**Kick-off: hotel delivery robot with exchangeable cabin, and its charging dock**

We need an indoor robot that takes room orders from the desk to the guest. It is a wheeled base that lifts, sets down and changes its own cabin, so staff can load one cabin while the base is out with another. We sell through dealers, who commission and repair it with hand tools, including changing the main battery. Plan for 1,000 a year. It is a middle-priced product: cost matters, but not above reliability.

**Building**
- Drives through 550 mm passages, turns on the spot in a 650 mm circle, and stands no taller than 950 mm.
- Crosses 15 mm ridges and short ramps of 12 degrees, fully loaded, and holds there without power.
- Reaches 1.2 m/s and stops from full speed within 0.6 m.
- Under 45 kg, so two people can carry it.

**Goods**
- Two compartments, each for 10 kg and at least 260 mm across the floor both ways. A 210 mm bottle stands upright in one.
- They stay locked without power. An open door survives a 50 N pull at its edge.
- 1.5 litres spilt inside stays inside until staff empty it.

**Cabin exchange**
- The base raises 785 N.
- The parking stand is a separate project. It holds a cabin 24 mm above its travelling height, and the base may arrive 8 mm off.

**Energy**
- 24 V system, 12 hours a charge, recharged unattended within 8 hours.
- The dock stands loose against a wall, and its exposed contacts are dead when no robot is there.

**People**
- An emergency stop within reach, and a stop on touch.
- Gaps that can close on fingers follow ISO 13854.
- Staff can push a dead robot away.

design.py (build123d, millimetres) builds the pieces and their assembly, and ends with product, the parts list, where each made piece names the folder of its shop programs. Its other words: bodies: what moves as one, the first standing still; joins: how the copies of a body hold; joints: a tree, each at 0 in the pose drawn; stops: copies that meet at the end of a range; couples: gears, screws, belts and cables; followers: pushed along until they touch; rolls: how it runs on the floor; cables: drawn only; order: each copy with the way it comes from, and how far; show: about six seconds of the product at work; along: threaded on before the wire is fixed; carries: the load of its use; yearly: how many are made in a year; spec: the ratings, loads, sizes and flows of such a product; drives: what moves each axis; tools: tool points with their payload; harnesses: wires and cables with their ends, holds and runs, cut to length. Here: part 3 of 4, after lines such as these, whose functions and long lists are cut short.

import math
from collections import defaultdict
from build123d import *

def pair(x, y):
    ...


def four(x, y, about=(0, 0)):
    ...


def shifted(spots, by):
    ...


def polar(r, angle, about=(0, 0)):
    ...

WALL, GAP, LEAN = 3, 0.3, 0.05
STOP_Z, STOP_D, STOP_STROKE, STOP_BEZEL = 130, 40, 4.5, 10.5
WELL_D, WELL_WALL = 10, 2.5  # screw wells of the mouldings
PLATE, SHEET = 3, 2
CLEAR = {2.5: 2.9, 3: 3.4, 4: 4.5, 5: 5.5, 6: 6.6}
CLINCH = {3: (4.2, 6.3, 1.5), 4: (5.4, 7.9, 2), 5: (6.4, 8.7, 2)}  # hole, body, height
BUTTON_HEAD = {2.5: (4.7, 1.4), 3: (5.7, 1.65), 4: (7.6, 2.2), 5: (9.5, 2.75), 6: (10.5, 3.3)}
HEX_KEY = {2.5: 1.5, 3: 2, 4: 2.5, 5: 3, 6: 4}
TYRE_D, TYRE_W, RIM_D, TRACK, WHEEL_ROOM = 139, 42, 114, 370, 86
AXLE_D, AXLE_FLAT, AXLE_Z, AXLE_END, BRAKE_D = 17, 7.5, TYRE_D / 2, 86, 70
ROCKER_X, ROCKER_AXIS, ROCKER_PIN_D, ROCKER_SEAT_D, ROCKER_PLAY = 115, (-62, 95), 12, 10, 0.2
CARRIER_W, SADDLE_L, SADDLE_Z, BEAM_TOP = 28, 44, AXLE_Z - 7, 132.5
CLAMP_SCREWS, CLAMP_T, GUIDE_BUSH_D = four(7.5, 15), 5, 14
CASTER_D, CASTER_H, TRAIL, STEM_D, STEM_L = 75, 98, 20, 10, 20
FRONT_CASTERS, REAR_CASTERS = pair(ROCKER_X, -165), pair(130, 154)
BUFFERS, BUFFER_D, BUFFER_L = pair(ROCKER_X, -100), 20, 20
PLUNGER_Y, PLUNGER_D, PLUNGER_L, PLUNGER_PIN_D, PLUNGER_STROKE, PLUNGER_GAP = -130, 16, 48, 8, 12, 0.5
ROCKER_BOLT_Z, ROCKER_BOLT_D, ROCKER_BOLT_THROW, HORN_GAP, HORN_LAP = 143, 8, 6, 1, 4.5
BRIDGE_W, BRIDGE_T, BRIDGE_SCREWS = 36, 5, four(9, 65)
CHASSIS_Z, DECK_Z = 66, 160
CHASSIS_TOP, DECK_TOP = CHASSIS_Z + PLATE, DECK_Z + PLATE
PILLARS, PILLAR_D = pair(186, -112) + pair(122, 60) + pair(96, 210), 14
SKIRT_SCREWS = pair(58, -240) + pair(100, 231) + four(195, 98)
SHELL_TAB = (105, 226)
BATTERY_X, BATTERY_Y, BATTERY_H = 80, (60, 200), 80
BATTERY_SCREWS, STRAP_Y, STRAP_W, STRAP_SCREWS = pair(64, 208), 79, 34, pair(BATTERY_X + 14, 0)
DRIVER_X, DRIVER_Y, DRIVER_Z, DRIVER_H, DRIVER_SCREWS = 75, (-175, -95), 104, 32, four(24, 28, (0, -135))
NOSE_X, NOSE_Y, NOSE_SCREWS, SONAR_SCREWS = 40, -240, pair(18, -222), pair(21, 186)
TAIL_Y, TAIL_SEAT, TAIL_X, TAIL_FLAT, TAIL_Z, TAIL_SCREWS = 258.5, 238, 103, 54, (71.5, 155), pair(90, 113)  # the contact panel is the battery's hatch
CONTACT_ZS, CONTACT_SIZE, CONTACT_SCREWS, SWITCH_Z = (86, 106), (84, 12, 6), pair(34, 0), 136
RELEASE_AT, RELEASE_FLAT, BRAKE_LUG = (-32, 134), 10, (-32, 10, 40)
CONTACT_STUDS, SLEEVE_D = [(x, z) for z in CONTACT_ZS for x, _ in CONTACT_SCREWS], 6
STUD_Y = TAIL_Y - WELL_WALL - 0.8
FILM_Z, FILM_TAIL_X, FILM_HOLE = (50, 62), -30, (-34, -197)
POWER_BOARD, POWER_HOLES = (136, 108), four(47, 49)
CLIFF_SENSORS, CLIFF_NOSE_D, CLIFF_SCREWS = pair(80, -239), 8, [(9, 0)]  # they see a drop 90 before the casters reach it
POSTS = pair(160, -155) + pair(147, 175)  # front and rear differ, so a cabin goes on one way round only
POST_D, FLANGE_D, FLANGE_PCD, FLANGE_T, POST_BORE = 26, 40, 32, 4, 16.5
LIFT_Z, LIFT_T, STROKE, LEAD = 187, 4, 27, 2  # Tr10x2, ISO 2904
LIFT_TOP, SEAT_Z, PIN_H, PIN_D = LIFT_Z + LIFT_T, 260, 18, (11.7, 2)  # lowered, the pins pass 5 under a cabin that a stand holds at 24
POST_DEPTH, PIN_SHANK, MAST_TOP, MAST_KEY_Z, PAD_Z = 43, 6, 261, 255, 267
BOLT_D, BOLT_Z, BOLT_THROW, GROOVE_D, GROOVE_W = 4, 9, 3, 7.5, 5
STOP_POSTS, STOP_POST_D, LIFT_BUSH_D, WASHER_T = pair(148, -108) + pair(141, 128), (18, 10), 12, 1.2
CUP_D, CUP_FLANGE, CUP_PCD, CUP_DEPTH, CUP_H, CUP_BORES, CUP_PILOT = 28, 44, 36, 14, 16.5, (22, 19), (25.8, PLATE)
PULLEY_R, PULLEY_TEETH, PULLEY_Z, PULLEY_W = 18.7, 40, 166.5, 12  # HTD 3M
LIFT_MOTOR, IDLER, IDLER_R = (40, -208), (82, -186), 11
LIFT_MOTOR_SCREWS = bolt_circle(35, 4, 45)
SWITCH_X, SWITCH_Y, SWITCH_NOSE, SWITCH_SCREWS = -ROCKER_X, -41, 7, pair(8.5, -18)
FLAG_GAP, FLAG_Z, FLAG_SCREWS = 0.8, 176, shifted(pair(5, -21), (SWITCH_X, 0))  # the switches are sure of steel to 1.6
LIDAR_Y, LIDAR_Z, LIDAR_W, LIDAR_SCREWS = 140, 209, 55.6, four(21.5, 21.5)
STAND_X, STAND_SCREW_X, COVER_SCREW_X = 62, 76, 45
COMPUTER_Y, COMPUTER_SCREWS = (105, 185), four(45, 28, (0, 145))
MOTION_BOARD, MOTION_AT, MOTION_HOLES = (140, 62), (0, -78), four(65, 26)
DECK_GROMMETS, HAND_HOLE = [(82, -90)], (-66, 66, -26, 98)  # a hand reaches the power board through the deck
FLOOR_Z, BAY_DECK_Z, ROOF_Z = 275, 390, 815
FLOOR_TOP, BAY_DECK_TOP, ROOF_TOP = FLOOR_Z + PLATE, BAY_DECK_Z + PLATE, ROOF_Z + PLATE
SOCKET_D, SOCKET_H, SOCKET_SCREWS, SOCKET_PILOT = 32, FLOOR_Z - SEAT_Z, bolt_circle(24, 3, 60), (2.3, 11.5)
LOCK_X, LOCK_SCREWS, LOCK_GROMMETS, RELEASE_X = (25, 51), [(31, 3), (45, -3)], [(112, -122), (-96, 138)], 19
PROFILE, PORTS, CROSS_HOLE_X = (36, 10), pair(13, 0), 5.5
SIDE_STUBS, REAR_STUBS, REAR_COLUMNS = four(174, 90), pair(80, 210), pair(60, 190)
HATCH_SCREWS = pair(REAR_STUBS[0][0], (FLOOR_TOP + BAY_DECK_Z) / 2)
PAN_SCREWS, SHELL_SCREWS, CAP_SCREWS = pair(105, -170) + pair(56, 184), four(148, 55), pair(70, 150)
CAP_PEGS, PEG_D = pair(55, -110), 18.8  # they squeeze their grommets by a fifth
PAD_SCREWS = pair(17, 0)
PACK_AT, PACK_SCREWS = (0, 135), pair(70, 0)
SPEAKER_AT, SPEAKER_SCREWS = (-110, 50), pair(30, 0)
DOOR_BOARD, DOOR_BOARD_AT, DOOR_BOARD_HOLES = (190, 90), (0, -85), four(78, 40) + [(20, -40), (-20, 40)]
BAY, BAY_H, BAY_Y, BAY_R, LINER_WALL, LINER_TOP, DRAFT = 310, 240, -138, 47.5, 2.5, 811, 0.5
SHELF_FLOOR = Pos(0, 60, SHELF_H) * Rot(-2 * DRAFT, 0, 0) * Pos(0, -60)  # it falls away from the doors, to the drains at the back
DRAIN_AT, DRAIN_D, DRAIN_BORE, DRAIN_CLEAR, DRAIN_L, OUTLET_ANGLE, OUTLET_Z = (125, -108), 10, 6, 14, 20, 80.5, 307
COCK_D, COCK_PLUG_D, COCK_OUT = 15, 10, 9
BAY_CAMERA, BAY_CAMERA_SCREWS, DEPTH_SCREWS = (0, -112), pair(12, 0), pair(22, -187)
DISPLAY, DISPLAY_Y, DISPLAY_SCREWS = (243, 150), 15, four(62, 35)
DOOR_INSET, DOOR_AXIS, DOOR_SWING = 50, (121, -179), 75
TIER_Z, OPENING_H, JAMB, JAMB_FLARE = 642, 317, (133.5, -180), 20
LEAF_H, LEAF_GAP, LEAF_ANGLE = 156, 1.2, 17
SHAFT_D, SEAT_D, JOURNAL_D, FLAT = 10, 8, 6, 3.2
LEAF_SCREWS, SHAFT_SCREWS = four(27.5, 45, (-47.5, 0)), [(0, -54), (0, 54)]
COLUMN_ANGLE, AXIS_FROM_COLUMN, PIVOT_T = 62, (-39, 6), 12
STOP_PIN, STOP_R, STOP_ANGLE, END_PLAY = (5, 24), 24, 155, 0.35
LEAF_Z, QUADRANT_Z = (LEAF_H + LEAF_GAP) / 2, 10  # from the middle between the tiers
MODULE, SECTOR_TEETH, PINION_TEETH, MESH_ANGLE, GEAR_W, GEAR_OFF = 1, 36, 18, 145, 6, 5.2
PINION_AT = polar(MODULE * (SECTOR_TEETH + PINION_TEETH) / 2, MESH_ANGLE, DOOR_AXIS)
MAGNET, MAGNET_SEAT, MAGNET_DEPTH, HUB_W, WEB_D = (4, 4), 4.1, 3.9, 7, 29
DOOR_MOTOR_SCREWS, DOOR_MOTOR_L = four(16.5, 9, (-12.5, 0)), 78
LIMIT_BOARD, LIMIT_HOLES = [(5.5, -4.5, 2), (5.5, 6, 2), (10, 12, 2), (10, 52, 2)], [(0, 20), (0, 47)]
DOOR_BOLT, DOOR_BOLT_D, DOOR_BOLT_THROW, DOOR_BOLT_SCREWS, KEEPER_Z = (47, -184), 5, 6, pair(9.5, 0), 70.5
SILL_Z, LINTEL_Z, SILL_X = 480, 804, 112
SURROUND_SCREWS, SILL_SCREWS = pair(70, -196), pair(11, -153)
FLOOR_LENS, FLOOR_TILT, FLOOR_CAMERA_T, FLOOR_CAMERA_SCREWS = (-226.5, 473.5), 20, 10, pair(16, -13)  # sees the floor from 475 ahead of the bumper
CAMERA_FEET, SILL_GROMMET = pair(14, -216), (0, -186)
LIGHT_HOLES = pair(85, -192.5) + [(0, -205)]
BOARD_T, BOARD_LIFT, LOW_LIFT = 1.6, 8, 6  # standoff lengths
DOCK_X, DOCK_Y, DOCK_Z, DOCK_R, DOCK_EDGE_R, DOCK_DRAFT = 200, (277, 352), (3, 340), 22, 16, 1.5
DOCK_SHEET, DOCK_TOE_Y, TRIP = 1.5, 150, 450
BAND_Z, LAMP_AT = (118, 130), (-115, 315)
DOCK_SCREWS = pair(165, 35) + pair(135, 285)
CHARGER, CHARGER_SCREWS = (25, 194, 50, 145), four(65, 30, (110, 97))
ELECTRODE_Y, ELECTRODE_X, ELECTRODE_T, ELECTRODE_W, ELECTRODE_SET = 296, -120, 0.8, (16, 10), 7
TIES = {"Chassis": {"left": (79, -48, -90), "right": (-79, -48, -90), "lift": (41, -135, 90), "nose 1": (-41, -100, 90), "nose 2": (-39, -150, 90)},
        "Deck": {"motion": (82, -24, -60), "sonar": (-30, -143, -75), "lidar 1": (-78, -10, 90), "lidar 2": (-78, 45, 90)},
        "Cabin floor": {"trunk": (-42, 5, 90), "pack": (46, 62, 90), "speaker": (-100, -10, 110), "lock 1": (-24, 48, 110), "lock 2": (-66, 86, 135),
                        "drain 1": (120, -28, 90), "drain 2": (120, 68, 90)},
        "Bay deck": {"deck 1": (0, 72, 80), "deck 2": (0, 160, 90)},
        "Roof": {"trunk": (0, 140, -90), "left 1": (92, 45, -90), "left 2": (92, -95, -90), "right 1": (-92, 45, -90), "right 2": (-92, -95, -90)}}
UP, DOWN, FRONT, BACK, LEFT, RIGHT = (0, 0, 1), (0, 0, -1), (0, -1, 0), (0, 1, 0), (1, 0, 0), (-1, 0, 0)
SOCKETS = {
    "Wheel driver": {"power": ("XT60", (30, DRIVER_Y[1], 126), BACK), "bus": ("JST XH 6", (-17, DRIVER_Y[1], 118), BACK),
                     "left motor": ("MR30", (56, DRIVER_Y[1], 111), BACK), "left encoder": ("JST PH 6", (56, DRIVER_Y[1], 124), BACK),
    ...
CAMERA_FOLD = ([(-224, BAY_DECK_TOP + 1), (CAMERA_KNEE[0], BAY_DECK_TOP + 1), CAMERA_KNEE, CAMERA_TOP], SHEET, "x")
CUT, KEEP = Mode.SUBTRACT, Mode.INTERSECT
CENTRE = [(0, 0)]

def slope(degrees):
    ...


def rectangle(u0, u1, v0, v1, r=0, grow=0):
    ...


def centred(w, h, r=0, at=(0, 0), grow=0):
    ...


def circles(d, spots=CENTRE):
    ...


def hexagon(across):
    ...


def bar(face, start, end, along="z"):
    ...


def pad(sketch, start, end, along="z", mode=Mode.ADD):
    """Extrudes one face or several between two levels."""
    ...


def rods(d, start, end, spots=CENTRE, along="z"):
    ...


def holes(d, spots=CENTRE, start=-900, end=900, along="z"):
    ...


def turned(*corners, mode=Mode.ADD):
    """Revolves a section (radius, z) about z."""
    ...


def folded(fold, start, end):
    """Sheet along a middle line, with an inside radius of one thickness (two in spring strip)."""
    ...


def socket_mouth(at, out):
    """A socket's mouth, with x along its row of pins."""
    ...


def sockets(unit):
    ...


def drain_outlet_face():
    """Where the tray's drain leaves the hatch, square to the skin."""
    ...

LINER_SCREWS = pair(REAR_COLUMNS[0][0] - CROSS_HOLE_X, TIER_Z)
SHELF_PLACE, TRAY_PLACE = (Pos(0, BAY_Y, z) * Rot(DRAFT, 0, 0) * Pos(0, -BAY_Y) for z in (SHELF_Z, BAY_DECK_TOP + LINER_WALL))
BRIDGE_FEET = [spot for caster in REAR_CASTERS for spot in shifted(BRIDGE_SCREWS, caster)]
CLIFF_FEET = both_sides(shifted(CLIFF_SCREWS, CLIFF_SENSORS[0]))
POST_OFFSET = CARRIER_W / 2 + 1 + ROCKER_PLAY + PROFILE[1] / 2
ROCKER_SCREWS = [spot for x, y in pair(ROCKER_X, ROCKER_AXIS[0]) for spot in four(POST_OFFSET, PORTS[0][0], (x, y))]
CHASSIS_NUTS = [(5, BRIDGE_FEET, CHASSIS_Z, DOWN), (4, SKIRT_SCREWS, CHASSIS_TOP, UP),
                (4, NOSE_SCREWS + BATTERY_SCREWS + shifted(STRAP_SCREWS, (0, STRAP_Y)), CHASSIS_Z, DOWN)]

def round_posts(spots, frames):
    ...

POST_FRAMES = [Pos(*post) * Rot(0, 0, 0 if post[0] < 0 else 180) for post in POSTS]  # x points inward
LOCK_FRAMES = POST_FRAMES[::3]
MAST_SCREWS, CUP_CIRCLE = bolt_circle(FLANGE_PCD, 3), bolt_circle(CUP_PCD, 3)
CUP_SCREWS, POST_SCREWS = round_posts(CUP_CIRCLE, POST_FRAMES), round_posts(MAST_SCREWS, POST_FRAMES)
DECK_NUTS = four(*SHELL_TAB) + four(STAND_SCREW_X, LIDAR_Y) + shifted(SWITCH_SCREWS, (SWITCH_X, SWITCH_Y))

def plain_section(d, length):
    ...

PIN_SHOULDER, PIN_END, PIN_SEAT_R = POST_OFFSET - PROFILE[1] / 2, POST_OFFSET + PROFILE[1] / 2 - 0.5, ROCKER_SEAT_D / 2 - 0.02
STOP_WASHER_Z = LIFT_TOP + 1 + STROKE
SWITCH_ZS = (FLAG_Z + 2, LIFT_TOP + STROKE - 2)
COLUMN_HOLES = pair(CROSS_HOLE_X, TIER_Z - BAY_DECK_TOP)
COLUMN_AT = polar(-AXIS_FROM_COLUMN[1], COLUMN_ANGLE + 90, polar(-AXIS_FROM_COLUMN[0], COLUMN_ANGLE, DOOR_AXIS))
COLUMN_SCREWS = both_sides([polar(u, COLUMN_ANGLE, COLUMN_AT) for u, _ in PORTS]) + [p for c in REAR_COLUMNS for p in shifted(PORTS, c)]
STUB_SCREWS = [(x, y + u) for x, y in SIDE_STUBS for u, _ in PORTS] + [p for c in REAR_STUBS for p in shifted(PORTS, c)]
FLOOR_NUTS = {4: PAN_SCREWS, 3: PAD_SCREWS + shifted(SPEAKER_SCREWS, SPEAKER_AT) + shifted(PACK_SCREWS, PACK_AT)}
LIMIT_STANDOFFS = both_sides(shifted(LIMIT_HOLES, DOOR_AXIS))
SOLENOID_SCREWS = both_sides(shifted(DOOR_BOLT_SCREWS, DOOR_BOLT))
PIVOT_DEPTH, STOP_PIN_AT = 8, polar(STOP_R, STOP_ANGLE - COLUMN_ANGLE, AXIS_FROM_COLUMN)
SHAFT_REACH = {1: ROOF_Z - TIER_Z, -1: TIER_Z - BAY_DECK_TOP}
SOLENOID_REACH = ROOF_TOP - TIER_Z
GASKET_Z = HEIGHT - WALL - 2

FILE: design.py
def make_display_gasket():
    with BuildPart() as gasket:  # squeezed from 3 to 2
        pad(centred(*DISPLAY, 6, grow=6) - centred(*DISPLAY, 6, grow=1), 0, 3)
    return gasket.part


def make_depth_camera():
    with BuildPart() as camera:
        pad(rectangle(-32, 32, ROOF_TOP, ROOF_TOP + 24, 3), -196, -179, "y")
        pad(rectangle(-32, 32, ROOF_TOP + 12, ROOF_TOP + 24, 3), -208, -196, "y")  # its head stands close behind the window
        holes(7, [(x, 837) for x in (-20, 0, 20)], -209, -207.5, "y")
        holes(3, DEPTH_SCREWS, ROOF_TOP, ROOF_TOP + 7)
        sockets("Depth camera")
    return camera.part


FLOOR_CAMERA = Pos(0, *FLOOR_LENS) * Rot(FLOOR_TILT, 0, 0)


def make_floor_camera():
    with BuildPart() as camera:
        pad(rectangle(-22, 22, -20, 3.5, 3), 0, FLOOR_CAMERA_T, "y")
        holes(5, pair(7, 0), 0, 0.5, "y")
        holes(3, FLOOR_CAMERA_SCREWS, 3, FLOOR_CAMERA_T, "y")
        sockets("Floor camera")
    return camera.part


def make_camera_bracket():
    openings = [*circles(CLEAR[3], FLOOR_CAMERA_SCREWS), centred(14, 8, 2, (0, FLOOR_CAMERA_SCREWS[0][1]))]
    with BuildPart() as bracket:
        folded(CAMERA_FOLD, -22, 22)
        add([FLOOR_CAMERA * bar(face, FLOOR_CAMERA_T - 1, FLOOR_CAMERA_T + SHEET + 1, "y") for face in openings], mode=CUT)
        holes(CLINCH[4][0], CAMERA_FEET, 0, BAY_DECK_TOP + 6)
    return bracket.part


def make_bay_camera():
    with BuildPart() as camera:
        pad(centred(32, 32, 3), ROOF_TOP, ROOF_TOP + 11)
        rods(12, LINER_TOP + 0.5, ROOF_TOP)
        holes(3, BAY_CAMERA_SCREWS, ROOF_TOP, ROOF_TOP + 7)
        sockets("Bay camera")
    return camera.part


# ======== Standard parts ========
def make_screw(d, length):
    """ISO 7380 button head."""
    head, high = BUTTON_HEAD[d]
    with BuildPart() as screw:
        turned((0, -length), (0.38 * d, -length), (d / 2, 0.12 * d - length), (d / 2, 0), (head / 2, 0), (head / 2, 0.15 * high), (0.45 * head, 0.4 * high), (0.22 * head, high), (0, high))
        pad(hexagon(HEX_KEY[d]), 0.35 * high, high, mode=CUT)
    return screw.part


def make_tapping_screw(d, length):
    head, high = 1.9 * d, 0.83 * d
    with BuildPart() as screw:
        turned((0, -length), (0.1 * d, -length), (d / 2, 0.8 * d - length), (d / 2, 0), (head / 2, 0), (head / 2, 0.58 * high), (0.33 * head, high), (0, high))
        pad(centred(d, 0.2 * d) + centred(0.2 * d, d), 0.5 * high, high, mode=CUT)
    return screw.part


def make_stop_pin():
    with BuildPart() as pin:
        turned((0, 0), *plain_section(*STOP_PIN), (0, STOP_PIN[1]))
    return pin.part


def make_set_screw():
    with BuildPart() as screw:
        turned((0, -8), (1.55, -8), (2, -7.5), (2, 0), (0, 0))
        pad(hexagon(2), -3, 0, mode=CUT)
    return screw.part


def make_nut(d, across, high, collar=0):
    with BuildPart() as nut:
        pad(hexagon(across), 0, high)
        if collar:
            rods(across - 1, high, high + collar)
        holes(d)
    return nut.part


def make_clinch_nut(d):
    shank, body, high = CLINCH[d]
    with BuildPart() as nut:
        rods(body, 0, high)
        rods(shank, -0.9, 0)
        holes(d)
    return nut.part


def make_insert(d, length):
    with BuildPart() as insert:
        rods(d + 1, -length, 0)
        holes(d)
    return insert.part


# ======== Where every copy goes, and in what order ========
PLACES, BODIES, JOINS, JOINTS, STOPS, COUPLES, FOLLOWERS, DRIVES, WHEELS = defaultdict(list), defaultdict(list, base=[]), [], [], [], [], [], [], []
SIDES = {1: "left", -1: "right"}  # as the robot sees them


def fit(piece, places=Location(), body="base", join=None):
    """Adds copies of a piece to a body, and gives their names. join: the copy that they are joined to, and how."""
    names = []
    for place in places if isinstance(places, list) else [places]:
        PLACES[piece].append(place)
        names.append(f"{piece}-{len(PLACES[piece])}")
    BODIES[body] += names
    JOINS.extend([name, *join] for name in names if join)
    return names


def put(copies, way=UP, travel=120):
    return {"put": copies, "from": list(way), "travel": travel}


def first(copies):
    return {"put": copies}


def group(name, steps, way=UP, travel=250, **more):
    return [{"group": name, "steps": steps}, put(["@" + name], way, travel) | more]


def facing(spots, level, way=UP):
    """Places on a level face, with their z along the way."""
    points = [(level, u, v) if way[0] else (u, level, v) if way[1] else (u, v, level) for u, v in spots]
    return [Plane(p, x_dir=BACK if way[0] else LEFT, z_dir=way).location for p in points]


def fasten(piece, spots, level, way=UP, body="base", frame=Location(), join=None):
    """One step that puts screws, nuts or bushes in from that way."""
    places = [frame * place for place in facing(spots, level, way)]
    return put(fit(piece, places, body, join), Plane(places[0]).z_dir, 22)


def clinch(piece, spots, level, way, sheet, body="base", frame=Location()):
    return fasten(piece, spots, level, way, body, frame, (sheet, "press"))


def joint(name, kind, on, at, axis, **more):
    JOINTS.append({"name": name, "type": kind, "on": on, "moves": name, "at": list(at), "axis": list(axis), **more})


def mirrored(side):
    """Turns a piece that is alike above and below over to the other side."""
    return Rot(0, 90 - 90 * side, 0)


def rocker_stop(face, level):
    """The angle, nose up, at which that face of a rocker's beam meets the buffer whose end is at that level."""
    ahead, above = ROCKER_AXIS[0] - BUFFERS[0][1] + BUFFER_D / 2, level - ROCKER_AXIS[1]
    return round(math.degrees(math.atan2(above, ahead) - math.asin((face - ROCKER_AXIS[1]) / math.hypot(ahead, above))), 1)


def wheel_steps(side):
    """A rocker is built aside between its two posts, which its shouldered pin spaces and lines up."""
    rocker, wheel, x = f"{SIDES[side]} suspension", f"{SIDES[side]} wheel", side * ROCKER_X
    at, hub, ways = Pos(x, 0), Rot(0, 0, 90 - 90 * side) * Pos(TRACK / 2, 0, AXLE_Z), (LEFT, RIGHT)
    carrier, stator, rotor, tyre = fit("Wheel carrier", at, rocker), fit("Hub stator", hub, rocker), fit("Hub rotor", hub, wheel), fit("Tyre", hub, wheel)
    bearings = fit("Hub bearing", [hub * Pos(u, 0, 0) * Rot(0, 90, 0) for u in (-19, 12)], wheel)
    # Its swing takes it over a 15 mm ridge, and over the foot and the crest of a 12 degree ramp
    swing = [rocker_stop(CASTER_H, CHASSIS_TOP + BUFFER_L), rocker_stop(BEAM_TOP, DECK_Z - BUFFER_L)]
    joint(rocker, "hinge", "base", (x, *ROCKER_AXIS), RIGHT, range=swing, holds_by="load", after={rocker + " bolt": ROCKER_BOLT_THROW})
    joint(wheel, "hinge", rocker, hub.position, (1, 0, 0))
    STOPS.extend({"joint": rocker, "at": angle, "between": [carrier[0], f"Bump stop-{number + (side < 0)}"]} for angle, number in zip(swing, (1, 3)))
    # A 12 degree ramp takes 4.5 N m, for a short time, and a tyre friction of 0.5 up or down.
    DRIVES.append({"joint": wheel, "by": stator + rotor, "rated": 3, "peak": 9, "speed": 1160, "brake": True})
    WHEELS.append([wheel, tyre[0]])
    plunger, seat = f"{SIDES[side]} plunger", at * Pos(0, PLUNGER_Y, CASTER_H)  # screwed in flush with the beam's underside
    case, pin = fit("Plunger body", seat, rocker), fit("Plunger pin", seat, plunger)
    joint(plunger, "slide", rocker, seat.position, UP, range=[-PLUNGER_STROKE, 0])
    FOLLOWERS.append({"joint": plunger, "between": [pin[0], "Deck-1"], "toward": 1})
    bolt, flange = rocker + " bolt", Plane((x - side * (PIN_END + 0.5), ROCKER_AXIS[0], ROCKER_BOLT_Z), x_dir=UP, z_dir=(-side, 0, 0))
    lock = fit("Rocker solenoid", flange.location) + fit("Rocker bolt", flange.location, bolt)
    joint(bolt, "slide", "base", flange.origin, flange.z_dir, range=[0, ROCKER_BOLT_THROW])
    DRIVES.append({"joint": bolt, "by": lock, "rated": 1, "peak": 3, "speed": 100})
    posts = [step for way in ways for step in (
        put(fit("Rocker post", Pos(x + way[0] * POST_OFFSET, ROCKER_AXIS[0], CHASSIS_TOP) * Rot(0, 0, 90)), way, 30),
        fasten("Stop washer", [ROCKER_AXIS], x + way[0] * (PIN_END + 0.5), way), fasten("Screw M5x10", [ROCKER_AXIS], x + way[0] * (PIN_END + 0.5 + WASHER_T), way))]
    return group(wheel, [first(carrier), *[clinch("Guide bush", [ROCKER_AXIS], x + way[0] * CARRIER_W / 2, way, carrier[0], rocker) for way in ways],
                         put(fit("Rocker pin", facing([ROCKER_AXIS], x - PIN_END, LEFT)), LEFT), *posts,
                         put(lock, flange.z_dir, 40),
                         put(stator + rotor + bearings + tyre, DOWN, 160), put(fit("Axle clamp", at * Pos(0, 0, AXLE_Z - AXLE_FLAT - CLAMP_T), rocker), DOWN),
                         fasten("Screw M5x16", CLAMP_SCREWS, AXLE_Z - AXLE_FLAT - CLAMP_T, DOWN, rocker, at), put(case + pin, DOWN), caster_step(FRONT_CASTERS[side < 0], rocker)])


def caster_step(spot, body):
    number, at = len(PLACES["Caster stem"]) + 1, Pos(*spot)
    swivel, roll, axle = f"caster {number} swivel", f"caster {number} wheel", at * Pos(0, -TRAIL, CASTER_D / 2)
    parts = fit("Caster stem", at, body) + fit("Caster fork", at, swivel) + fit("Caster wheel", axle, roll)
    joint(swivel, "hinge", body, (*spot, 86), UP)
    joint(roll, "hinge", swivel, axle.position, (1, 0, 0))
    WHEELS.append([roll, parts[2]])
    return put(parts, DOWN)


def rear_caster_steps(side):
    spot = REAR_CASTERS[side < 0]
    return group(f"{SIDES[side]} rear caster", [first(fit("Caster bridge", Pos(*spot, CHASSIS_TOP))), caster_step(spot, "base"), fasten("Lock nut M10", [spot], CASTER_H + BRIDGE_T)])

def chassis_steps():
    nose = Plane((0, NOSE_Y, STOP_Z), x_dir=LEFT, z_dir=FRONT).location
    return [
        first(fit("Chassis")), clinch("Standoff M3x8", POWER_HOLES, CHASSIS_Z, UP, "Chassis-1"),
        *[clinch(f"Clinch nut M{d}", *where, "Chassis-1") for d, *where in CHASSIS_NUTS], fasten("Grommet", [FILM_HOLE], CHASSIS_Z),
        fasten("Bump stop", BUFFERS, CHASSIS_TOP), fasten("Screw M5x8", BUFFERS, CHASSIS_Z, DOWN),
        *wheel_steps(1), *wheel_steps(-1), fasten("Screw M5x12", ROCKER_SCREWS, CHASSIS_Z, DOWN),
        *rear_caster_steps(1), *rear_caster_steps(-1), fasten("Screw M5x12", BRIDGE_FEET, CHASSIS_TOP + BRIDGE_T),
        put(fit("Pillar", facing(PILLARS, CHASSIS_TOP))), fasten("Screw M6x16", PILLARS, CHASSIS_Z, DOWN),
        *group("driver", [first(fit("Wheel driver")), put(fit("Driver spacer", facing(DRIVER_SCREWS, 0)), DOWN, 22)]), fasten("Screw M4x8", DRIVER_SCREWS, CHASSIS_Z, DOWN),
        put(fit("Power board", Pos(0, 0, CHASSIS_Z + BOARD_LIFT))), fasten("Screw M3x6", POWER_HOLES, CHASSIS_Z + BOARD_LIFT + BOARD_T),
        put(fit("Battery strap", Pos(0, STRAP_Y, CHASSIS_TOP))), fasten("Screw M4x8", shifted(STRAP_SCREWS, (0, STRAP_Y)), CHASSIS_TOP + SHEET),
        put(fit("Cliff sensor", [at * Rot(0, 0, turn) for at, turn in zip(facing(CLIFF_SENSORS, CHASSIS_TOP), (0, 180))])), fasten("Screw M3x8", CLIFF_FEET, CHASSIS_Z, DOWN),
        put(fit("Nose bracket")), fasten("Screw M4x8", NOSE_SCREWS, CHASSIS_TOP + SHEET),
        put(fit("Stop switch", nose) + fit("Stop button", nose * Pos(0, 0, STOP_BEZEL + STOP_STROKE - 10), "stop button"), FRONT),
        put(fit("Stop nut", nose * Pos(0, 0, -SHEET)), BACK, 40),
        put(fit("Sonar"), FRONT), fasten("Screw M3x8", SONAR_SCREWS, NOSE_Y + SHEET, BACK)]


def tail_steps():
    """The battery goes in last, over the bumper's lip and under its strap; the contact panel closes on it with two screws."""
    release = facing([RELEASE_AT], TAIL_Y, BACK)[0]
    case, knob = fit("Release body", release), fit("Release knob", release, "brake release")
    joint("brake release", "hinge", "base", release.position, BACK, range=[0, 90], holds_by=case + knob)
    return [{"put": fit("Battery"), "path": [[0, STRAP_W + 3, 0], [0, 0, 3], [0, 200, 0]]}, fasten("Screw M4x10", BATTERY_SCREWS, CHASSIS_TOP + 4),
            *group("contact panel", [first(fit("Contact panel")), put(fit("Charging contact", facing([(0, z) for z in CONTACT_ZS], TAIL_Y, BACK)), BACK),
                                     fasten("Contact sleeve", CONTACT_STUDS, TAIL_Y, FRONT), fasten("Washer M4", CONTACT_STUDS, TAIL_Y - WELL_WALL, FRONT),
                                     fasten("Screw M4x8", CONTACT_STUDS, STUD_Y, FRONT),
                                     fasten("Main switch", [(0, SWITCH_Z)], TAIL_Y, BACK, join=("Contact panel-1", "snap")),
                                     put(case + knob, BACK), put(fit("Stop nut", release * Pos(0, 0, -WELL_WALL)), FRONT, 40)], BACK),
            fasten("Screw M4x8", TAIL_SCREWS, TAIL_SEAT + WELL_WALL, BACK)]


def lift_steps():
    """The deck with the lift on it. The four screws and the motor follow the lift at 180 degrees a millimetre."""
    set_screw = Pos(11.5, 0, PULLEY_Z + PULLEY_W / 2) * Rot(0, 90, 0)
    joint("lift", "slide", "base", (0, 0, LIFT_Z), UP, range=[0, STROKE])
    steps = [first(fit("Deck")), clinch("Clinch nut M4", DECK_NUTS, DECK_Z, DOWN, "Deck-1"),
             clinch("Standoff M3x8", shifted(MOTION_HOLES, MOTION_AT), DECK_Z, UP, "Deck-1"), fasten("Grommet", DECK_GROMMETS, DECK_Z),
             fasten("Bump stop", BUFFERS, DECK_Z, DOWN), fasten("Screw M5x8", BUFFERS, DECK_TOP)]
    nuts = fit("Lift nut", [at * Pos(0, 0, LIFT_Z) for at in POST_FRAMES], "lift")
    for k, at in enumerate(POST_FRAMES):
        body, cup = f"lift screw {k + 1}", fit("Bearing cup", at * Pos(0, 0, DECK_Z))
        rings = [fit("Bearing outer ring", at * Pos(0, 0, z)) + fit("Bearing inner ring", at * Pos(0, 0, z), body) for z in (DECK_Z - 14, DECK_Z - 7)]
        screw, pulley = fit("Lift screw", at, body), fit("Pulley", at * Pos(0, 0, PULLEY_Z), body)
        clip = fit("Circlip", at * Pos(0, 0, DECK_Z), join=(cup[0], "snap"))
        steps += [*group(f"cup {k + 1}", [first(cup), put(rings[0]), put(rings[1]), put(clip)], DOWN, 60), fasten("Screw M4x10", CUP_CIRCLE, DECK_TOP, frame=at),
                  *group(body, [first(screw), put(pulley, DOWN), put(fit("Set screw", at * set_screw, body), Plane(at * set_screw).z_dir, 25),
                                put(fit("Pulley spacer", at * Pos(0, 0, DECK_Z), body), DOWN)]),
                  fasten("Lock nut M8", [POSTS[k]], DECK_Z - CUP_DEPTH, DOWN, body)]
        joint(body, "hinge", "base", (*POSTS[k], DECK_Z - 7), UP)
        COUPLES.append({"follows": body, "drive": "lift", "ratio": -360 / LEAD, "between": [screw[0], nuts[k]], "unit": True})
    motor = Pos(*LIFT_MOTOR)
    case, shaft = fit("Lift motor", motor * Pos(0, 0, DECK_Z)), fit("Lift motor shaft", motor * Pos(0, 0, DECK_Z), "lift motor")
    pulley = fit("Pulley", motor * Pos(0, 0, PULLEY_Z), "lift motor")
    joint("lift motor", "hinge", "base", (*LIFT_MOTOR, DECK_Z), UP)
    joint("idler", "hinge", "base", (*IDLER, PULLEY_Z), UP)
    COUPLES.extend([{"follows": "lift motor", "drive": "lift screw 1", "between": [pulley[0], "Pulley-1"], "belt": "Belt-1"},
                    {"follows": "idler", "drive": "lift motor", "between": ["Idler-1", pulley[0]], "belt": "Belt-1", "crossed": True}])  # it runs on the belt's back
    DRIVES.append({"joint": "lift", "by": case + shaft, "rated": 900, "peak": 1400, "speed": 8})  # 1 N m at 240 rpm, screws 30% efficient
    # The stop posts go on in their bushes, which set their pitch before they are screwed to the deck
    bushes, washers = clinch("Lift bush", STOP_POSTS, LIFT_TOP, UP, "Lift plate-1", "lift"), fasten("Stop washer", STOP_POSTS, STOP_WASHER_Z)
    plate = [first(fit("Lift plate", body="lift")), clinch("Clinch nut M3", MAST_SCREWS + FLAG_SCREWS, LIFT_Z, DOWN, "Lift plate-1", "lift"), bushes,
             put(fit("Lift flag", body="lift")), fasten("Screw M3x8", FLAG_SCREWS, LIFT_TOP + SHEET, UP, "lift"),
             put(fit("Stop post", facing(STOP_POSTS, DECK_TOP)), DOWN), washers, fasten("Screw M5x10", STOP_POSTS, STOP_WASHER_Z + WASHER_T)]
    steps += [put(case + shaft, DOWN), fasten("Screw M4x10", shifted(LIFT_MOTOR_SCREWS, LIFT_MOTOR), DECK_TOP),
              put(pulley), put(fit("Set screw", motor * set_screw, "lift motor"), (1, 0, 0), 25), {"put": fit("Belt"), "in_place": "wound"},
              put(fit("Idler hub", Pos(*IDLER)) + fit("Idler", Pos(*IDLER, PULLEY_Z + 0.3), "idler")),
              fasten("Screw M5x30", [IDLER], 180), fasten("Lock nut M5", [IDLER], DECK_Z, DOWN),
              put(nuts), *group("lift plate", plate), fasten("Screw M5x12", STOP_POSTS, DECK_Z, DOWN),
              put(fit("Lift post", [at * Pos(0, 0, LIFT_TOP) for at in POST_FRAMES], "lift")), fasten("Screw M3x12", POST_SCREWS, LIFT_TOP + FLANGE_T, UP, "lift"),
              put(fit("Mast", Pos(0, 0, LIFT_TOP), "lift")), fasten("Screw M3x10", MAST_SCREWS, LIFT_TOP + FLANGE_T, UP, "lift"),
              put(fit("Spring pins", body="lift")), fasten("Set screw", [(0, MAST_KEY_Z)], POST_D / 2, BACK, "lift")]
    STOPS.extend([{"joint": "lift", "at": 0, "between": ["Lift plate-1", "Stop post-1"]}, {"joint": "lift", "at": STROKE, "between": [bushes["put"][0], washers["put"][0]]}])
    bracket, switches = Pos(SWITCH_X, SWITCH_Y), [(0, z) for z in SWITCH_ZS]
    steps += [*group("lift switches", [first(fit("Switch bracket", bracket)), put(fit("Lift switch", [bracket * Pos(0, 0, z) for z in SWITCH_ZS]), FRONT),
                                       fasten("Thin nut M8", switches, 0, BACK, frame=bracket), fasten("Thin nut M8", switches, -SHEET, FRONT, frame=bracket)]),
              fasten("Screw M4x8", SWITCH_SCREWS, DECK_TOP + SHEET, frame=bracket),
              put(fit("Motion board", Pos(*MOTION_AT, DECK_Z + BOARD_LIFT))), fasten("Screw M3x6", shifted(MOTION_HOLES, MOTION_AT), DECK_Z + BOARD_LIFT + BOARD_T),
              put(fit("Computer")), fasten("Screw M3x8", COMPUTER_SCREWS, DECK_Z, DOWN)]
    for end, name in ((-1, "front lidar"), (1, "rear lidar")):
        at = Pos(0, end * LIDAR_Y)
        stand = fit("Lidar stand", at * Pos(0, 0, DECK_TOP))
        steps += [*group(name, [first(stand), clinch("Clinch nut M4", pair(COVER_SCREW_X, 0), LIDAR_Z - SHEET, DOWN, stand[0], frame=at),
                                put(fit("Lidar", at * Pos(0, 0, LIDAR_Z) * Rot(0, 0, 90 + 90 * end))), fasten("Screw M2.5x6", LIDAR_SCREWS, LIDAR_Z - SHEET, DOWN, frame=at)]),
                  fasten("Screw M4x8", pair(STAND_SCREW_X, 0), DECK_TOP + SHEET, frame=at)]
    return steps


def cabin(piece, places=Location(), join=None):
    return fit(piece, places, "cabin", join)


def door_name(tier, side):
    return f"{'upper' if tier > 0 else 'lower'} {SIDES[side]} door"


def drive_steps(tier, plate):
    """Motors, pinions, bushes and limit boards on the roof (1) or under the bay deck (-1)."""
    near, away, toward = TIER_Z + tier * SHAFT_REACH[tier], (0, 0, tier), (0, 0, -tier)
    steps = [clinch("Standoff M3x6", LIMIT_STANDOFFS, near, away, plate, "cabin"), clinch("Door bush", pair(*DOOR_AXIS), near, toward, plate, "cabin")]
    for side in SIDES:
        door = door_name(tier, side)
        body, (x, y) = door + " pinion", (side * PINION_AT[0], PINION_AT[1])
        at = Plane((x, y, near + tier * PLATE), x_dir=(side, 0, 0), z_dir=away).location
        case, shaft = cabin("Door motor", at), fit("Door motor shaft", at, body)
        pinion = fit("Pinion", Pos(0, 0, near - tier * GEAR_OFF) * mirrored(side) * Pos(*PINION_AT), body, (shaft[0], "glue"))
        joint(body, "hinge", "cabin", (x, y, near), (0, 0, side))
        DRIVES.append({"joint": door, "by": case + shaft, "rated": 0.7, "peak": 1.4, "speed": 35})  # 0.4 N m through 2:1
        board = Plane((side * DOOR_AXIS[0], DOOR_AXIS[1], near + tier * LOW_LIFT), x_dir=(tier, 0, 0), z_dir=away).location
        steps += [put(case + shaft, away), fasten("Screw M3x8", DOOR_MOTOR_SCREWS, -PLATE, DOWN, "cabin", at), put(pinion, toward),
                  put(cabin("Limit board", board), away), fasten("Screw M3x6", LIMIT_HOLES, BOARD_T, UP, "cabin", board)]
    return steps


def door_steps(tier):
    """Each door is built aside: shaft with its magnet, sector gear, carrier and leaf."""
    steps = []
    for side in SIDES:
        door, axis = door_name(tier, side), (side * DOOR_AXIS[0], DOOR_AXIS[1], TIER_Z)
        shaft = fit("Upper door shaft" if tier > 0 else "Lower door shaft", Pos(*axis) * Rot(0, 0, side * LEAF_ANGLE) * mirrored(tier), door)
        gear = Pos(0, 0, TIER_Z + tier * (SHAFT_REACH[tier] - GEAR_OFF)) * mirrored(side) * Pos(*DOOR_AXIS)
        leaf = Pos(0, 0, TIER_Z + tier * LEAF_Z) * mirrored(side) * Pos(*DOOR_AXIS) * Rot(0, 0, LEAF_ANGLE)
        sector = fit("Sector gear", gear, door, (shaft[0], "glue"))
        joint(door, "hinge", "cabin", axis, (0, 0, side), range=[0, DOOR_SWING], after={door + " bolt": DOOR_BOLT_THROW})
        COUPLES.append({"follows": door + " pinion", "drive": door, "ratio": -SECTOR_TEETH / PINION_TEETH, "between": [sector[0].replace("Sector gear", "Pinion"), sector[0]]})
        steps += group(door, [first(shaft), put(sector, (0, 0, tier)),
                              fasten("Magnet", [axis[:2]], TIER_Z + tier * (SHAFT_REACH[tier] + PLATE - MAGNET_DEPTH), (0, 0, tier), door, join=(shaft[0], "glue")),
                              put(fit("Leaf carrier" if tier == side else "Mirrored leaf carrier", leaf, door), Plane(leaf).y_dir),
                              fasten("Screw M3x10", SHAFT_SCREWS, FLAT + PLATE, BACK, door, leaf),
                              put(fit("Door leaf", leaf, door), -Plane(leaf).y_dir), fasten("Tapping screw 2.9x13", LEAF_SCREWS, FLAT + PLATE, BACK, door, leaf)])
    return steps


def bolt_steps(tier):
    """A sprung bolt, guided by the lintel or the sill, locks each shut leaf; its coil draws it back while the leaf moves."""
    steps = []
    for side in SIDES:
        name = door_name(tier, side) + " bolt"
        at = Plane((side * DOOR_BOLT[0], DOOR_BOLT[1], TIER_Z + tier * SOLENOID_REACH), x_dir=(side * tier, 0, 0), z_dir=(0, 0, tier)).location
        parts = cabin("Door solenoid", at) + fit("Door bolt", at, name)
        joint(name, "slide", "cabin", at.position, (0, 0, tier), range=[0, DOOR_BOLT_THROW])
        DRIVES.append({"joint": name, "by": parts, "rated": 1, "peak": 3, "speed": 100})
        steps += [put(parts) if tier > 0 else {"put": parts, "path": [[0, 0, -32], [0, -120, 0]]}, fasten("Screw M3x8", DOOR_BOLT_SCREWS, 2, UP, "cabin", at)]
    return steps


LOCKS = dict(zip(("front lock", "rear lock"), LOCK_FRAMES))


def lock_steps(name, frame):
    """Its spring holds the bolt in the pin's groove; the coil draws it back while a cabin is taken up or set down."""
    at = frame * Pos(0, 0, SEAT_Z + BOLT_Z)
    parts, inward = cabin("Lock solenoid", at) + fit("Lock bolt", at, name), Plane(at).x_dir
    joint(name, "slide", "cabin", at.position, inward, range=[0, BOLT_THROW])
    DRIVES.append({"joint": name, "by": parts, "rated": 2, "peak": 4, "speed": 100})
    return [put(parts, inward, 15), fasten("Screw M2.5x6", LOCK_SCREWS, FLOOR_TOP, UP, "cabin", frame)]


def floor_steps():
    board, speaker, pack = Pos(*DOOR_BOARD_AT, FLOOR_Z + BOARD_LIFT), Pos(*SPEAKER_AT, FLOOR_TOP), Pos(*PACK_AT, FLOOR_TOP)
    return [first(cabin("Cabin floor")),
            *[clinch(f"Clinch nut M{d}", spots, *((FLOOR_TOP, UP) if d == 4 else (FLOOR_Z, DOWN)), "Cabin floor-1", "cabin") for d, spots in FLOOR_NUTS.items()],
            clinch("Standoff M3x8", shifted(DOOR_BOARD_HOLES, DOOR_BOARD_AT), FLOOR_Z, UP, "Cabin floor-1", "cabin"),
            put(cabin("Pin socket", [at * Pos(0, 0, SEAT_Z) for at in POST_FRAMES]), DOWN),
            fasten("Tapping screw 2.9x13", round_posts(SOCKET_SCREWS, POST_FRAMES), FLOOR_TOP, UP, "cabin"),
            fasten("Grommet", LOCK_GROMMETS, FLOOR_Z, UP, "cabin"), *[step for name, at in LOCKS.items() for step in lock_steps(name, at)],
            put(cabin("Contact pads")), fasten("Screw M3x8", PAD_SCREWS, FLOOR_TOP + 3, UP, "cabin"),
            put(cabin("Door board", board)), fasten("Screw M3x6", DOOR_BOARD_HOLES, BOARD_T, UP, "cabin", board),
            put(cabin("Speaker", speaker)), fasten("Screw M3x8", SPEAKER_SCREWS, 3, UP, "cabin", speaker),
            put(cabin("Cabin battery", pack)), fasten("Screw M3x8", PACK_SCREWS, 3, UP, "cabin", pack),
            put(cabin("Stub column", [at * Rot(0, 0, 90) for at in facing(SIDE_STUBS, FLOOR_TOP)] + facing(REAR_STUBS, FLOOR_TOP))),
            fasten("Screw M5x12", STUB_SCREWS, FLOOR_Z, DOWN, "cabin"),
            put(cabin("Cabin pan"), DOWN), fasten("Screw M4x8", PAN_SCREWS, FLOOR_Z - WELL_WALL, DOWN, "cabin")]


def pivot_steps(side):
    """The block between two doors; its pin stops both, one degree past the ends of their driven range."""
    at = Pos(0, 0, TIER_Z) * mirrored(side) * Pos(*COLUMN_AT) * Rot(0, 0, COLUMN_ANGLE)
    block = cabin("Pivot block", at)
    bushes = [clinch("Door bush", [AXIS_FROM_COLUMN], way[2] * PIVOT_T / 2, way, block[0], "cabin", at) for way in (UP, DOWN)]
    return group(f"{SIDES[side]} pivot", [first(block), *bushes, clinch("Stop pin", [STOP_PIN_AT], -STOP_PIN[1] / 2, UP, block[0], "cabin", at)], UP, 200)


def front_frame_steps():
    columns = [Pos(side * COLUMN_AT[0], COLUMN_AT[1], BAY_DECK_TOP) * Rot(0, 0, side * COLUMN_ANGLE) for side in SIDES]
    return [first(cabin("Bay deck")), *drive_steps(-1, "Bay deck-1"), *door_steps(-1),
            put(cabin("Column", columns)), fasten("Screw M5x12", COLUMN_SCREWS[:4], BAY_DECK_Z, DOWN, "cabin"),
            *group("sill", [first(cabin("Sill")), clinch("Clinch nut M4", SILL_SCREWS, BAY_DECK_TOP + SHEET, UP, "Sill-1", "cabin"),
                            clinch("Clinch nut M3", SURROUND_SCREWS, SILL_Z - SHEET, DOWN, "Sill-1", "cabin"),
                            clinch("Standoff M3x14", SOLENOID_SCREWS, SILL_Z, DOWN, "Sill-1", "cabin"),
                            *[put(cabin(piece, Pos(0, 0, SILL_Z), ("Sill-1", "glue"))) for piece in ("Sill mat", "Door seal")]], BACK, 400),
            fasten("Screw M4x8", SILL_SCREWS, BAY_DECK_Z, DOWN, "cabin"), fasten("Grommet", [SILL_GROMMET], BAY_DECK_Z, UP, "cabin"), *bolt_steps(-1),
            *group("floor camera", [first(cabin("Camera bracket")), clinch("Clinch nut M4", CAMERA_FEET, BAY_DECK_TOP + SHEET, UP, "Camera bracket-1", "cabin"),
                                    put(cabin("Floor camera", FLOOR_CAMERA), FRONT),
                                    fasten("Screw M3x8", FLOOR_CAMERA_SCREWS, FLOOR_CAMERA_T + SHEET, BACK, "cabin", FLOOR_CAMERA)], FRONT),
            fasten("Screw M4x8", CAMERA_FEET, BAY_DECK_Z, DOWN, "cabin"), *[step for side in SIDES for step in pivot_steps(side)],
            *[fasten("Screw M4x16", COLUMN_HOLES, -PROFILE[1] / 2, FRONT, "cabin", at) for at in columns]]


def liner_steps():
    shelf = [first(cabin("Shelf", SHELF_PLACE, ("Liner-1", "rests"))), put(cabin("Divider", SHELF_PLACE * SHELF_FLOOR, ("Shelf-1", "rests")))]
    tray = [first(cabin("Spill tray", TRAY_PLACE, ("Liner-1", "rests"))), {"put": cabin("Tray seal", TRAY_PLACE, ("Spill tray-1", "glue")), "in_place": "wound"}]
    out = -Plane(TRAY_PLACE).y_dir
    return [put(cabin("Liner pad", Pos(0, BAY_Y + 2 / slope(DRAFT), BAY_DECK_TOP), ("Bay deck-1", "glue")), BACK, 200),
            *group("bays", [first(cabin("Liner")), *group("tray", tray, out, 400), *group("shelf", shelf, out, 400)], BACK, 480),
            fasten("Drain spigot", [DRAIN_AT], 0, UP, "cabin", TRAY_PLACE, ("Spill tray-1", "snap")) | {"from": DOWN},
            put(cabin("Column", facing(REAR_COLUMNS, BAY_DECK_TOP)), BACK), fasten("Screw M5x12", COLUMN_SCREWS[4:], BAY_DECK_Z, DOWN, "cabin"),
            fasten("Screw M5x12", COLUMN_SCREWS[4:], ROOF_TOP, UP, "cabin"),
            fasten("Tapping screw 4.2x19", LINER_SCREWS, REAR_COLUMNS[0][1] + PROFILE[1] / 2, BACK, "cabin")]


def roof_steps():
    display, camera = Pos(0, DISPLAY_Y), Pos(*BAY_CAMERA)
    return [first(cabin("Roof")), clinch("Clinch nut M4", SHELL_SCREWS + CAP_SCREWS, ROOF_Z, DOWN, "Roof-1", "cabin"), fasten("Grommet", CAP_PEGS, ROOF_Z, UP, "cabin", join=("Top cap-1", "press")),
            clinch("Standoff M3x6", LIGHT_HOLES, ROOF_Z, UP, "Roof-1", "cabin"), clinch("Standoff M3x12", SURROUND_SCREWS, ROOF_TOP, DOWN, "Roof-1", "cabin"),
            clinch("Clinch nut M3", SOLENOID_SCREWS, ROOF_Z, DOWN, "Roof-1", "cabin"), *drive_steps(1, "Roof-1"),
            put(cabin("Light board", Pos(0, 0, ROOF_Z + LOW_LIFT))), fasten("Screw M3x6", LIGHT_HOLES, ROOF_Z + LOW_LIFT + BOARD_T, UP, "cabin"),
            put(cabin("Depth camera")), fasten("Screw M3x8", DEPTH_SCREWS, ROOF_Z, DOWN, "cabin"),
            put(cabin("Bay camera", camera)), fasten("Screw M3x8", BAY_CAMERA_SCREWS, ROOF_Z, DOWN, "cabin", camera),
            put(cabin("Display", display)), fasten("Screw M3x8", DISPLAY_SCREWS, ROOF_Z, DOWN, "cabin", display)]


def from_behind(step):
    """The same step for what has to come in through the open back of the frame."""
    return {"put": step["put"], "path": [[18 * v for v in step["from"]], [0, 450, 0]]}


def hatch_steps():
    face = drain_outlet_face()
    middle, hatch = face.offset(COCK_OUT), cabin("Hatch")
    cock = cabin("Drain outlet", face.location, (hatch[0], "snap")) + fit("Drain cock", middle.location, "drain cock")
    joint("drain cock", "hinge", "cabin", middle.origin, face.y_dir, range=[0, 90], holds_by=cock)
    return group("hatch", [first(hatch), put(cock, face.z_dir, 40)], BACK)


def cabin_steps():
    joint("cabin", "slide", "lift", (0, 0, SEAT_Z), UP, range=[0, PIN_SHANK], lifts_off=True, after=dict.fromkeys(LOCKS, BOLT_THROW))
    floor = floor_steps()
    upper = [*front_frame_steps(), *door_steps(1), *group("roof", roof_steps()), fasten("Screw M5x12", COLUMN_SCREWS[:4], ROOF_TOP, UP, "cabin"),
             put(cabin("Lintel"), BACK, 400), *bolt_steps(1),
             *group("surround", [first(cabin("Surround")), put(cabin("Light strip", join=("Surround-1", "glue")), BACK),
                                 put(cabin("Floor window", join=("Surround-1", "glue")), FRONT)], FRONT),
             from_behind(fasten("Screw M3x8", SURROUND_SCREWS, SILL_Z + WALL, UP, "cabin")), from_behind(fasten("Screw M3x10", SURROUND_SCREWS, LINTEL_Z - WALL, DOWN, "cabin")),
             put(cabin("Door seal", Pos(0, 0, LINTEL_Z - 10), ("Lintel-1", "glue")), BACK, 450),
             *liner_steps()]
    return [*floor, *group("bay frame", upper), fasten("Screw M5x12", STUB_SCREWS, BAY_DECK_TOP, UP, "cabin"),
            put(cabin("Cabin shell"), UP, 600), fasten("Screw M4x8", SHELL_SCREWS, ROOF_TOP + WELL_WALL, UP, "cabin"),
            put(cabin("Display gasket", Pos(0, DISPLAY_Y, GASKET_Z), ("Display-1", "glue"))),
            *group("cap", [first(cabin("Top cap")), put(cabin("Camera window", join=("Top cap-1", "glue")), FRONT)]),
            fasten("Screw M4x8", CAP_SCREWS, ROOF_TOP + WELL_WALL, UP, "cabin"),
            *hatch_steps(), fasten("Screw M4x12", HATCH_SCREWS, REAR_STUBS[0][1] + PROFILE[1] / 2 + WELL_WALL, BACK, "cabin")]


def dock_steps():
    # The dock stands on the floor against a wall, and the robot drives off it: a loose slide
    joint("dock", "slide", "base", (0, DOCK_Y[0], CONTACT_ZS[0]), BACK, range=[0, TRIP], loose=True)
    # Its knurled inserts are set with heat: press
    posts = [(ELECTRODE_X, z) for z in CONTACT_ZS]
    housing = [first(fit("Dock housing", body="dock")), clinch("Insert M5", DOCK_SCREWS, DOCK_Y[1], BACK, "Dock housing-1", "dock"),
               clinch("Insert M3", posts, ELECTRODE_Y, BACK, "Dock housing-1", "dock"), put(fit("Dock electrode", [Pos(0, 0, z) for z in CONTACT_ZS], "dock"), BACK),
               fasten("Screw M3x6", posts, ELECTRODE_Y + ELECTRODE_T, BACK, "dock"),
               fasten("Dock lamp", CENTRE, 0, UP, "dock", LAMP_PLACE, ("Dock housing-1", "snap")), put(fit("Dock buffer", body="dock", join=("Dock housing-1", "glue")), FRONT)]
    return [first(fit("Dock back", body="dock")), put(fit("Charger", body="dock"), FRONT), fasten("Screw M4x6", CHARGER_SCREWS, DOCK_Y[1] + DOCK_SHEET, BACK, "dock"),
            *group("dock housing", housing, FRONT), fasten("Screw M5x10", DOCK_SCREWS, DOCK_Y[1] + DOCK_SHEET, BACK, "dock")]


def base_steps():
    joint("stop button", "slide", "base", (0, NOSE_Y, STOP_Z), BACK, range=[0, STOP_STROKE], holds_by=["Stop switch-1", "Stop button-1"])
    return [*chassis_steps(),
            *group("deck", lift_steps()), fasten("Screw M6x16", PILLARS, DECK_TOP), fasten("Screw M5x12", ROCKER_SCREWS, DECK_TOP),
            put(fit("Front shell"), FRONT, 300), *group("rear shell", [first(fit("Rear shell")), clinch("Insert M4", TAIL_SCREWS, TAIL_SEAT, BACK, "Rear shell-1")], BACK, 300),
            fasten("Screw M4x8", four(*SHELL_TAB), DECK_TOP + WELL_WALL),
            *group("skirt", [first(fit("Skirt")), {"put": fit("Bumper film", join=("Skirt-1", "glue")), "in_place": "wound"}, put(fit("Bumper", join=("Skirt-1", "glue")), DOWN)], DOWN),
            fasten("Screw M4x8", SKIRT_SCREWS, CHASSIS_Z - WELL_WALL, DOWN), *tail_steps(),
            put(fit("Base cover")), fasten("Screw M4x8", four(COVER_SCREW_X, LIDAR_Y), LIDAR_Z + WELL_WALL)]


LAMP_PLACE = Pos(*LAMP_AT, DOCK_Z[1] - (DOCK_Y[1] - LAMP_AT[1]) * slope(DOCK_DRAFT)) * Rot(DOCK_DRAFT, 0, 0)
# The base takes up the finished cabin from below, while the solenoids hold the bolts back.
BOLTS_BACK = {f"Lock bolt-{k + 1}": list(Plane(at).x_dir * BOLT_THROW) for k, at in enumerate(LOCK_FRAMES)}
BASE = group("base", base_steps(), DOWN, aside=BOLTS_BACK)
ORDER = [*cabin_steps(), *BASE, *group("dock", dock_steps(), BACK)]

# ======== Wiring ========
CAN = ["CANH", "CANL"]
DOOR_CODES = {(1, 1): "UL", (1, -1): "UR", (-1, 1): "LL", (-1, -1): "LR"}
PINS = {
    "battery": ["GND", "BAT"], "charge": ["GND", "CHARGE"], "drive": ["GND", "DRIVE"], "switch": ["SWITCH", "ON"], "release": ["CLEAR", "COIL"], "brake": ["BRAKE", "GND"],
    "nose": ["LOOP", "CLEAR", "FEED", "BUMP", "RETURN", "GND"], "cliff": ["+5V", "GND", "FLOOR_L", "+5V", "GND", "FLOOR_R"], "bus": [*CAN, "GND", "LOGIC", "COIL", "SINK"],
    "motion": ["LIFT", "+24V", "CANH", "SDA", "BUMP", "UNBRAKE", "UNBOLT", "GND", "GND", "CANL", "SCL", "CREEP", "ARM", "GND"], "computer": ["+12V", "GND", *CAN, "+5V", "GND"],
    "mast": ["CABIN", "GND", *CAN, "RUN", "SEATED", "GND"], "pads": ["CABIN", "GND", *CAN, "RUN", "GND", "PARKED"],
    "lift": ["LIFT_M1", "LIFT_M2", "+5V", "GND", "HALL_A", "HALL_B"], "ends": ["+5V", "GND", "DOWN", "+5V", "GND", "UP"],
    "sonar": ["+5V", "GND", "TRIG", "ECHO"], "pack": ["PACK", "GND", "CABIN"], "speaker": ["SPK_P", "SPK_N"], "light": ["+12V", "LIGHT"],
    "limit": ["+3V3", "GND", "ANGLE"], "lock": ["COILS", "LOCK"], "rocker bolt": ["BRAKE", "BOLTS"],
    **{code: [code + "_M1", code + "_M2", "+3V3", "GND", code + "_ANGLE"] for code in DOOR_CODES.values()},
    **{code + " bolt": ["COILS", code + "_BOLT"] for code in DOOR_CODES.values()}}
PINS["trunk"] = PINS["computer"][:4] + PINS["speaker"] + PINS["light"] + PINS["UL"] + PINS["UR"] + PINS["UL bolt"] + PINS["UR bolt"]
PINS["sill"] = PINS["computer"][:4] + PINS["LL bolt"] + PINS["LR bolt"]
COLOURS = {"GND": "black", "CANH": "yellow", "CANL": "green", "+5V": "orange", "+3V3": "orange", **dict.fromkeys(["BAT", "CHARGE", "DRIVE", "+24V", "+12V", "CABIN"], "red")}
PLATES = {"Chassis": CHASSIS_Z, "Deck": DECK_Z, "Cabin floor": FLOOR_Z, "Bay deck": BAY_DECK_Z, "Roof": ROOF_Z}
SIGNAL = ("AWG26", 0.2)


def header(board, ref, **more):
    return {"board": board, "ref": ref, **more}


def plug(unit, socket="link", number=1, **more):
    kind, at, out = SOCKETS[unit][socket]
    face = Plane(PLACES[unit][number - 1] * socket_mouth(at, out).location)
    return {"on": f"{unit}-{number}", "by": kind, "at": list(face.origin), "out": list(face.z_dir), "row": list(face.x_dir), **more}


def end(copy, by, at, out, **more):
    return {"on": copy, "by": by, "at": at, "out": out, **more}


def hose_end(piece):
    mouth = Plane(PLACES[piece][0] * Pos(0, 0, -DRAIN_L))
    return end(piece + "-1", "fitting", list(mouth.origin), list(-mouth.z_dir))


def tape(copy, at, along):
    return {"by": "tape", "on": copy, "at": at, "along": along}


def tie(plate, name, off, **more):
    """A tie that holds the bundle's middle so far over a plate, or under it."""
    x, y, angle = TIES[plate][name]
    return {"tie": plate + "-1", "at": [x, y, PLATES[plate] + off + PLATE * (off > 0)], "along": [*polar(1, angle), 0], **more}


def wires(a, b, nets, size=SIGNAL, first=1, to=1, heavy=None):
    """Pin to pin from these pins on. size: gauge and amps; heavy: those of other pins of the first end."""
    rows = []
    for k, net in enumerate(nets):
        gauge, amps = (heavy or {}).get(first + k, size)
        colour = COLOURS.get(net, ("blue", "white", "brown", "violet", "grey")[(first + k) % 5])
        rows.append([net, f"{a}.{first + k}", f"{b}.{to + k}", f"{gauge} {colour}", amps])
    return rows


def covered(cover, *via):
    return {"via": list(via), "cover": cover}


def harness(name, after, ends, runs, rows, holds=None, **more):
    return {"name": name, "after": after, "ends": ends, "holds": holds or {}, "runs": runs, "wires": rows, **more}


def beside_battery(side, off):
    """Two holds that keep a bundle out of the battery's way."""
    x, y = REAR_CASTERS[side < 0]
    return {"strap": tape("Battery strap-1", [side * (BATTERY_X + 3.2 + off), STRAP_Y, 125], BACK),
            "bridge": {"tie": f"Caster bridge-{1 + (side < 0)}", "at": [x - side * 12, y + 34, CASTER_H + BRIDGE_T + off], "along": BACK}}

def wheel_harness(side, number):
    name = SIDES[side]
    ends = {"hub": end(f"Hub stator-{number}", "lead", (side * (TRACK / 2 - AXLE_END), 0, AXLE_Z), (-side, 0, 0), pitch=1.4, row=BACK),
            "motor": plug("Wheel driver", name + " motor"), "encoder": plug("Wheel driver", name + " encoder"),
            "brake": header(POWER, f"J{10 + number}", keyed="not needed, as both are switched together"),
            "bolt": end(f"Rocker solenoid-{number}", "lead", (side * 66, ROCKER_AXIS[0] + 8, ROCKER_BOLT_Z), BACK)}
    runs = [covered("twisted", "bolt", 72, [side * 63, -34, 132], "brake"), covered("braid", "hub", 98, [side * 78, 4, 82], [side * 77, -16, 94], "tie"),
            ["tie", 68, [side * 68, -62, 96], "motor"], ["tie", 85, [side * 74, -66, 104], "encoder"], ["tie", 90, [side * 70, -68, 84], [side * 60, -48, 102], "brake"]]
    rows = (wires("hub", "motor", "UVW", ("AWG18 silicone", 5)) + wires("hub", "encoder", ["+5V", "GND", "A", "B", "Z", "ANGLE"], ("AWG28 silicone", 0.1), first=4)
            + wires("hub", "brake", PINS["brake"], ("AWG26 silicone", 0.3), first=10) + wires("bolt", "brake", PINS["rocker bolt"], to=3))
    return harness(f"Hub motor {name}", POWER, ends, runs, rows, {"tie": tie("Chassis", name, 3.8)})


def door_ends(tier, side):
    """Motor and limit board of a door; the lower pair was fitted first."""
    number, code = 2 + tier + (side < 0), DOOR_CODES[tier, side]
    return {code + " motor": plug("Door motor", number=number), code + " limits": header(f"Limit board-{number}", "J1")}


def bolt_end(tier, side):
    number = 2 + tier + (side < 0)
    at = Plane(PLACES["Door solenoid"][number - 1] * Pos(6.5, 0, 20))
    return {DOOR_CODES[tier, side] + " bolt": end(f"Door solenoid-{number}", "solder", list(at.origin), list(at.x_dir), pitch=4, row=BACK, after=f"Door solenoid-{3 + tier}")}


def bolt_wires(tier, first):
    return [row for k, side in enumerate(SIDES) for name in [DOOR_CODES[tier, side] + " bolt"] for row in wires("board", name, PINS[name], first=first + 2 * k)]


def sill_harness():
    """Rises through the bay deck to the floor camera and the lower doors' bolts."""
    ends = {"board": header("Door board-1", "J9", after="@bay frame"), "camera": plug("Floor camera"), **bolt_end(-1, 1), **bolt_end(-1, -1)}
    holds = {"deck": tape("Bay deck-1", [0, -122, BAY_DECK_Z - 2.4], FRONT), "sill": tape("Sill-1", [0, BAY_Y - SHEET - 2.6, 441], UP)}
    runs = [covered("sleeve", "board", 115, [0, -106, 360], "deck", 150, [0, -172, 375], [*SILL_GROMMET, 393], [0, -160, 417], "sill"), ["sill", 118, [0, -165, 467], "camera"],
            *[["sill", 80, [side * 12, -165, 460], DOOR_CODES[-1, side] + " bolt"] for side in SIDES]]
    return harness("Sill", "Door solenoid-2", ends, runs, wires("board", "camera", PINS["sill"][:4]) + bolt_wires(-1, 5), holds)


def door_wires(code, first):
    nets = [a if a == b else f"{a}>{b}" for a, b in zip(PINS[code][2:], PINS["limit"])]
    return wires("board", code + " motor", PINS[code][:2], first=first) + wires("board", code + " limits", nets, first=first + 2)


def lower_door_harness(side, ref):
    code = DOOR_CODES[-1, side]
    runs = [covered("sleeve", "board", 110, [side * 69, -95, 355], "tape"), ["tape", 100, [side * 45, -138, 383], [side * 12, -142, 379], code + " motor"],
            ["tape", 80, [side * 92, -136, 373], [side * 110, -142, 363], code + " limits"]]
    holds = {"tape": tape("Bay deck-1", [side * 70, -118, BAY_DECK_Z - 2], FRONT)}
    return harness(door_name(-1, side).capitalize(), "@bay frame", {"board": header("Door board-1", ref)} | door_ends(-1, side), runs, door_wires(code, 1), holds)


def lock_harness(number, ref, way):
    at = Plane(PLACES["Lock solenoid"][number - 1] * Pos(LOCK_X[1], 0))
    ends = {"board": header("Door board-1", ref, keyed="not needed, as both are switched together"), "coil": end(f"Lock solenoid-{number}", "lead", list(at.origin), list(at.x_dir))}
    holds = {name: tie("Cabin floor", name, 1.4) for name in way if isinstance(name, str)}
    return harness(f"Cabin lock {number}", "Door board-1", ends, [covered("twisted", "board", *way, "coil")], wires("board", "coil", PINS["lock"]), holds)
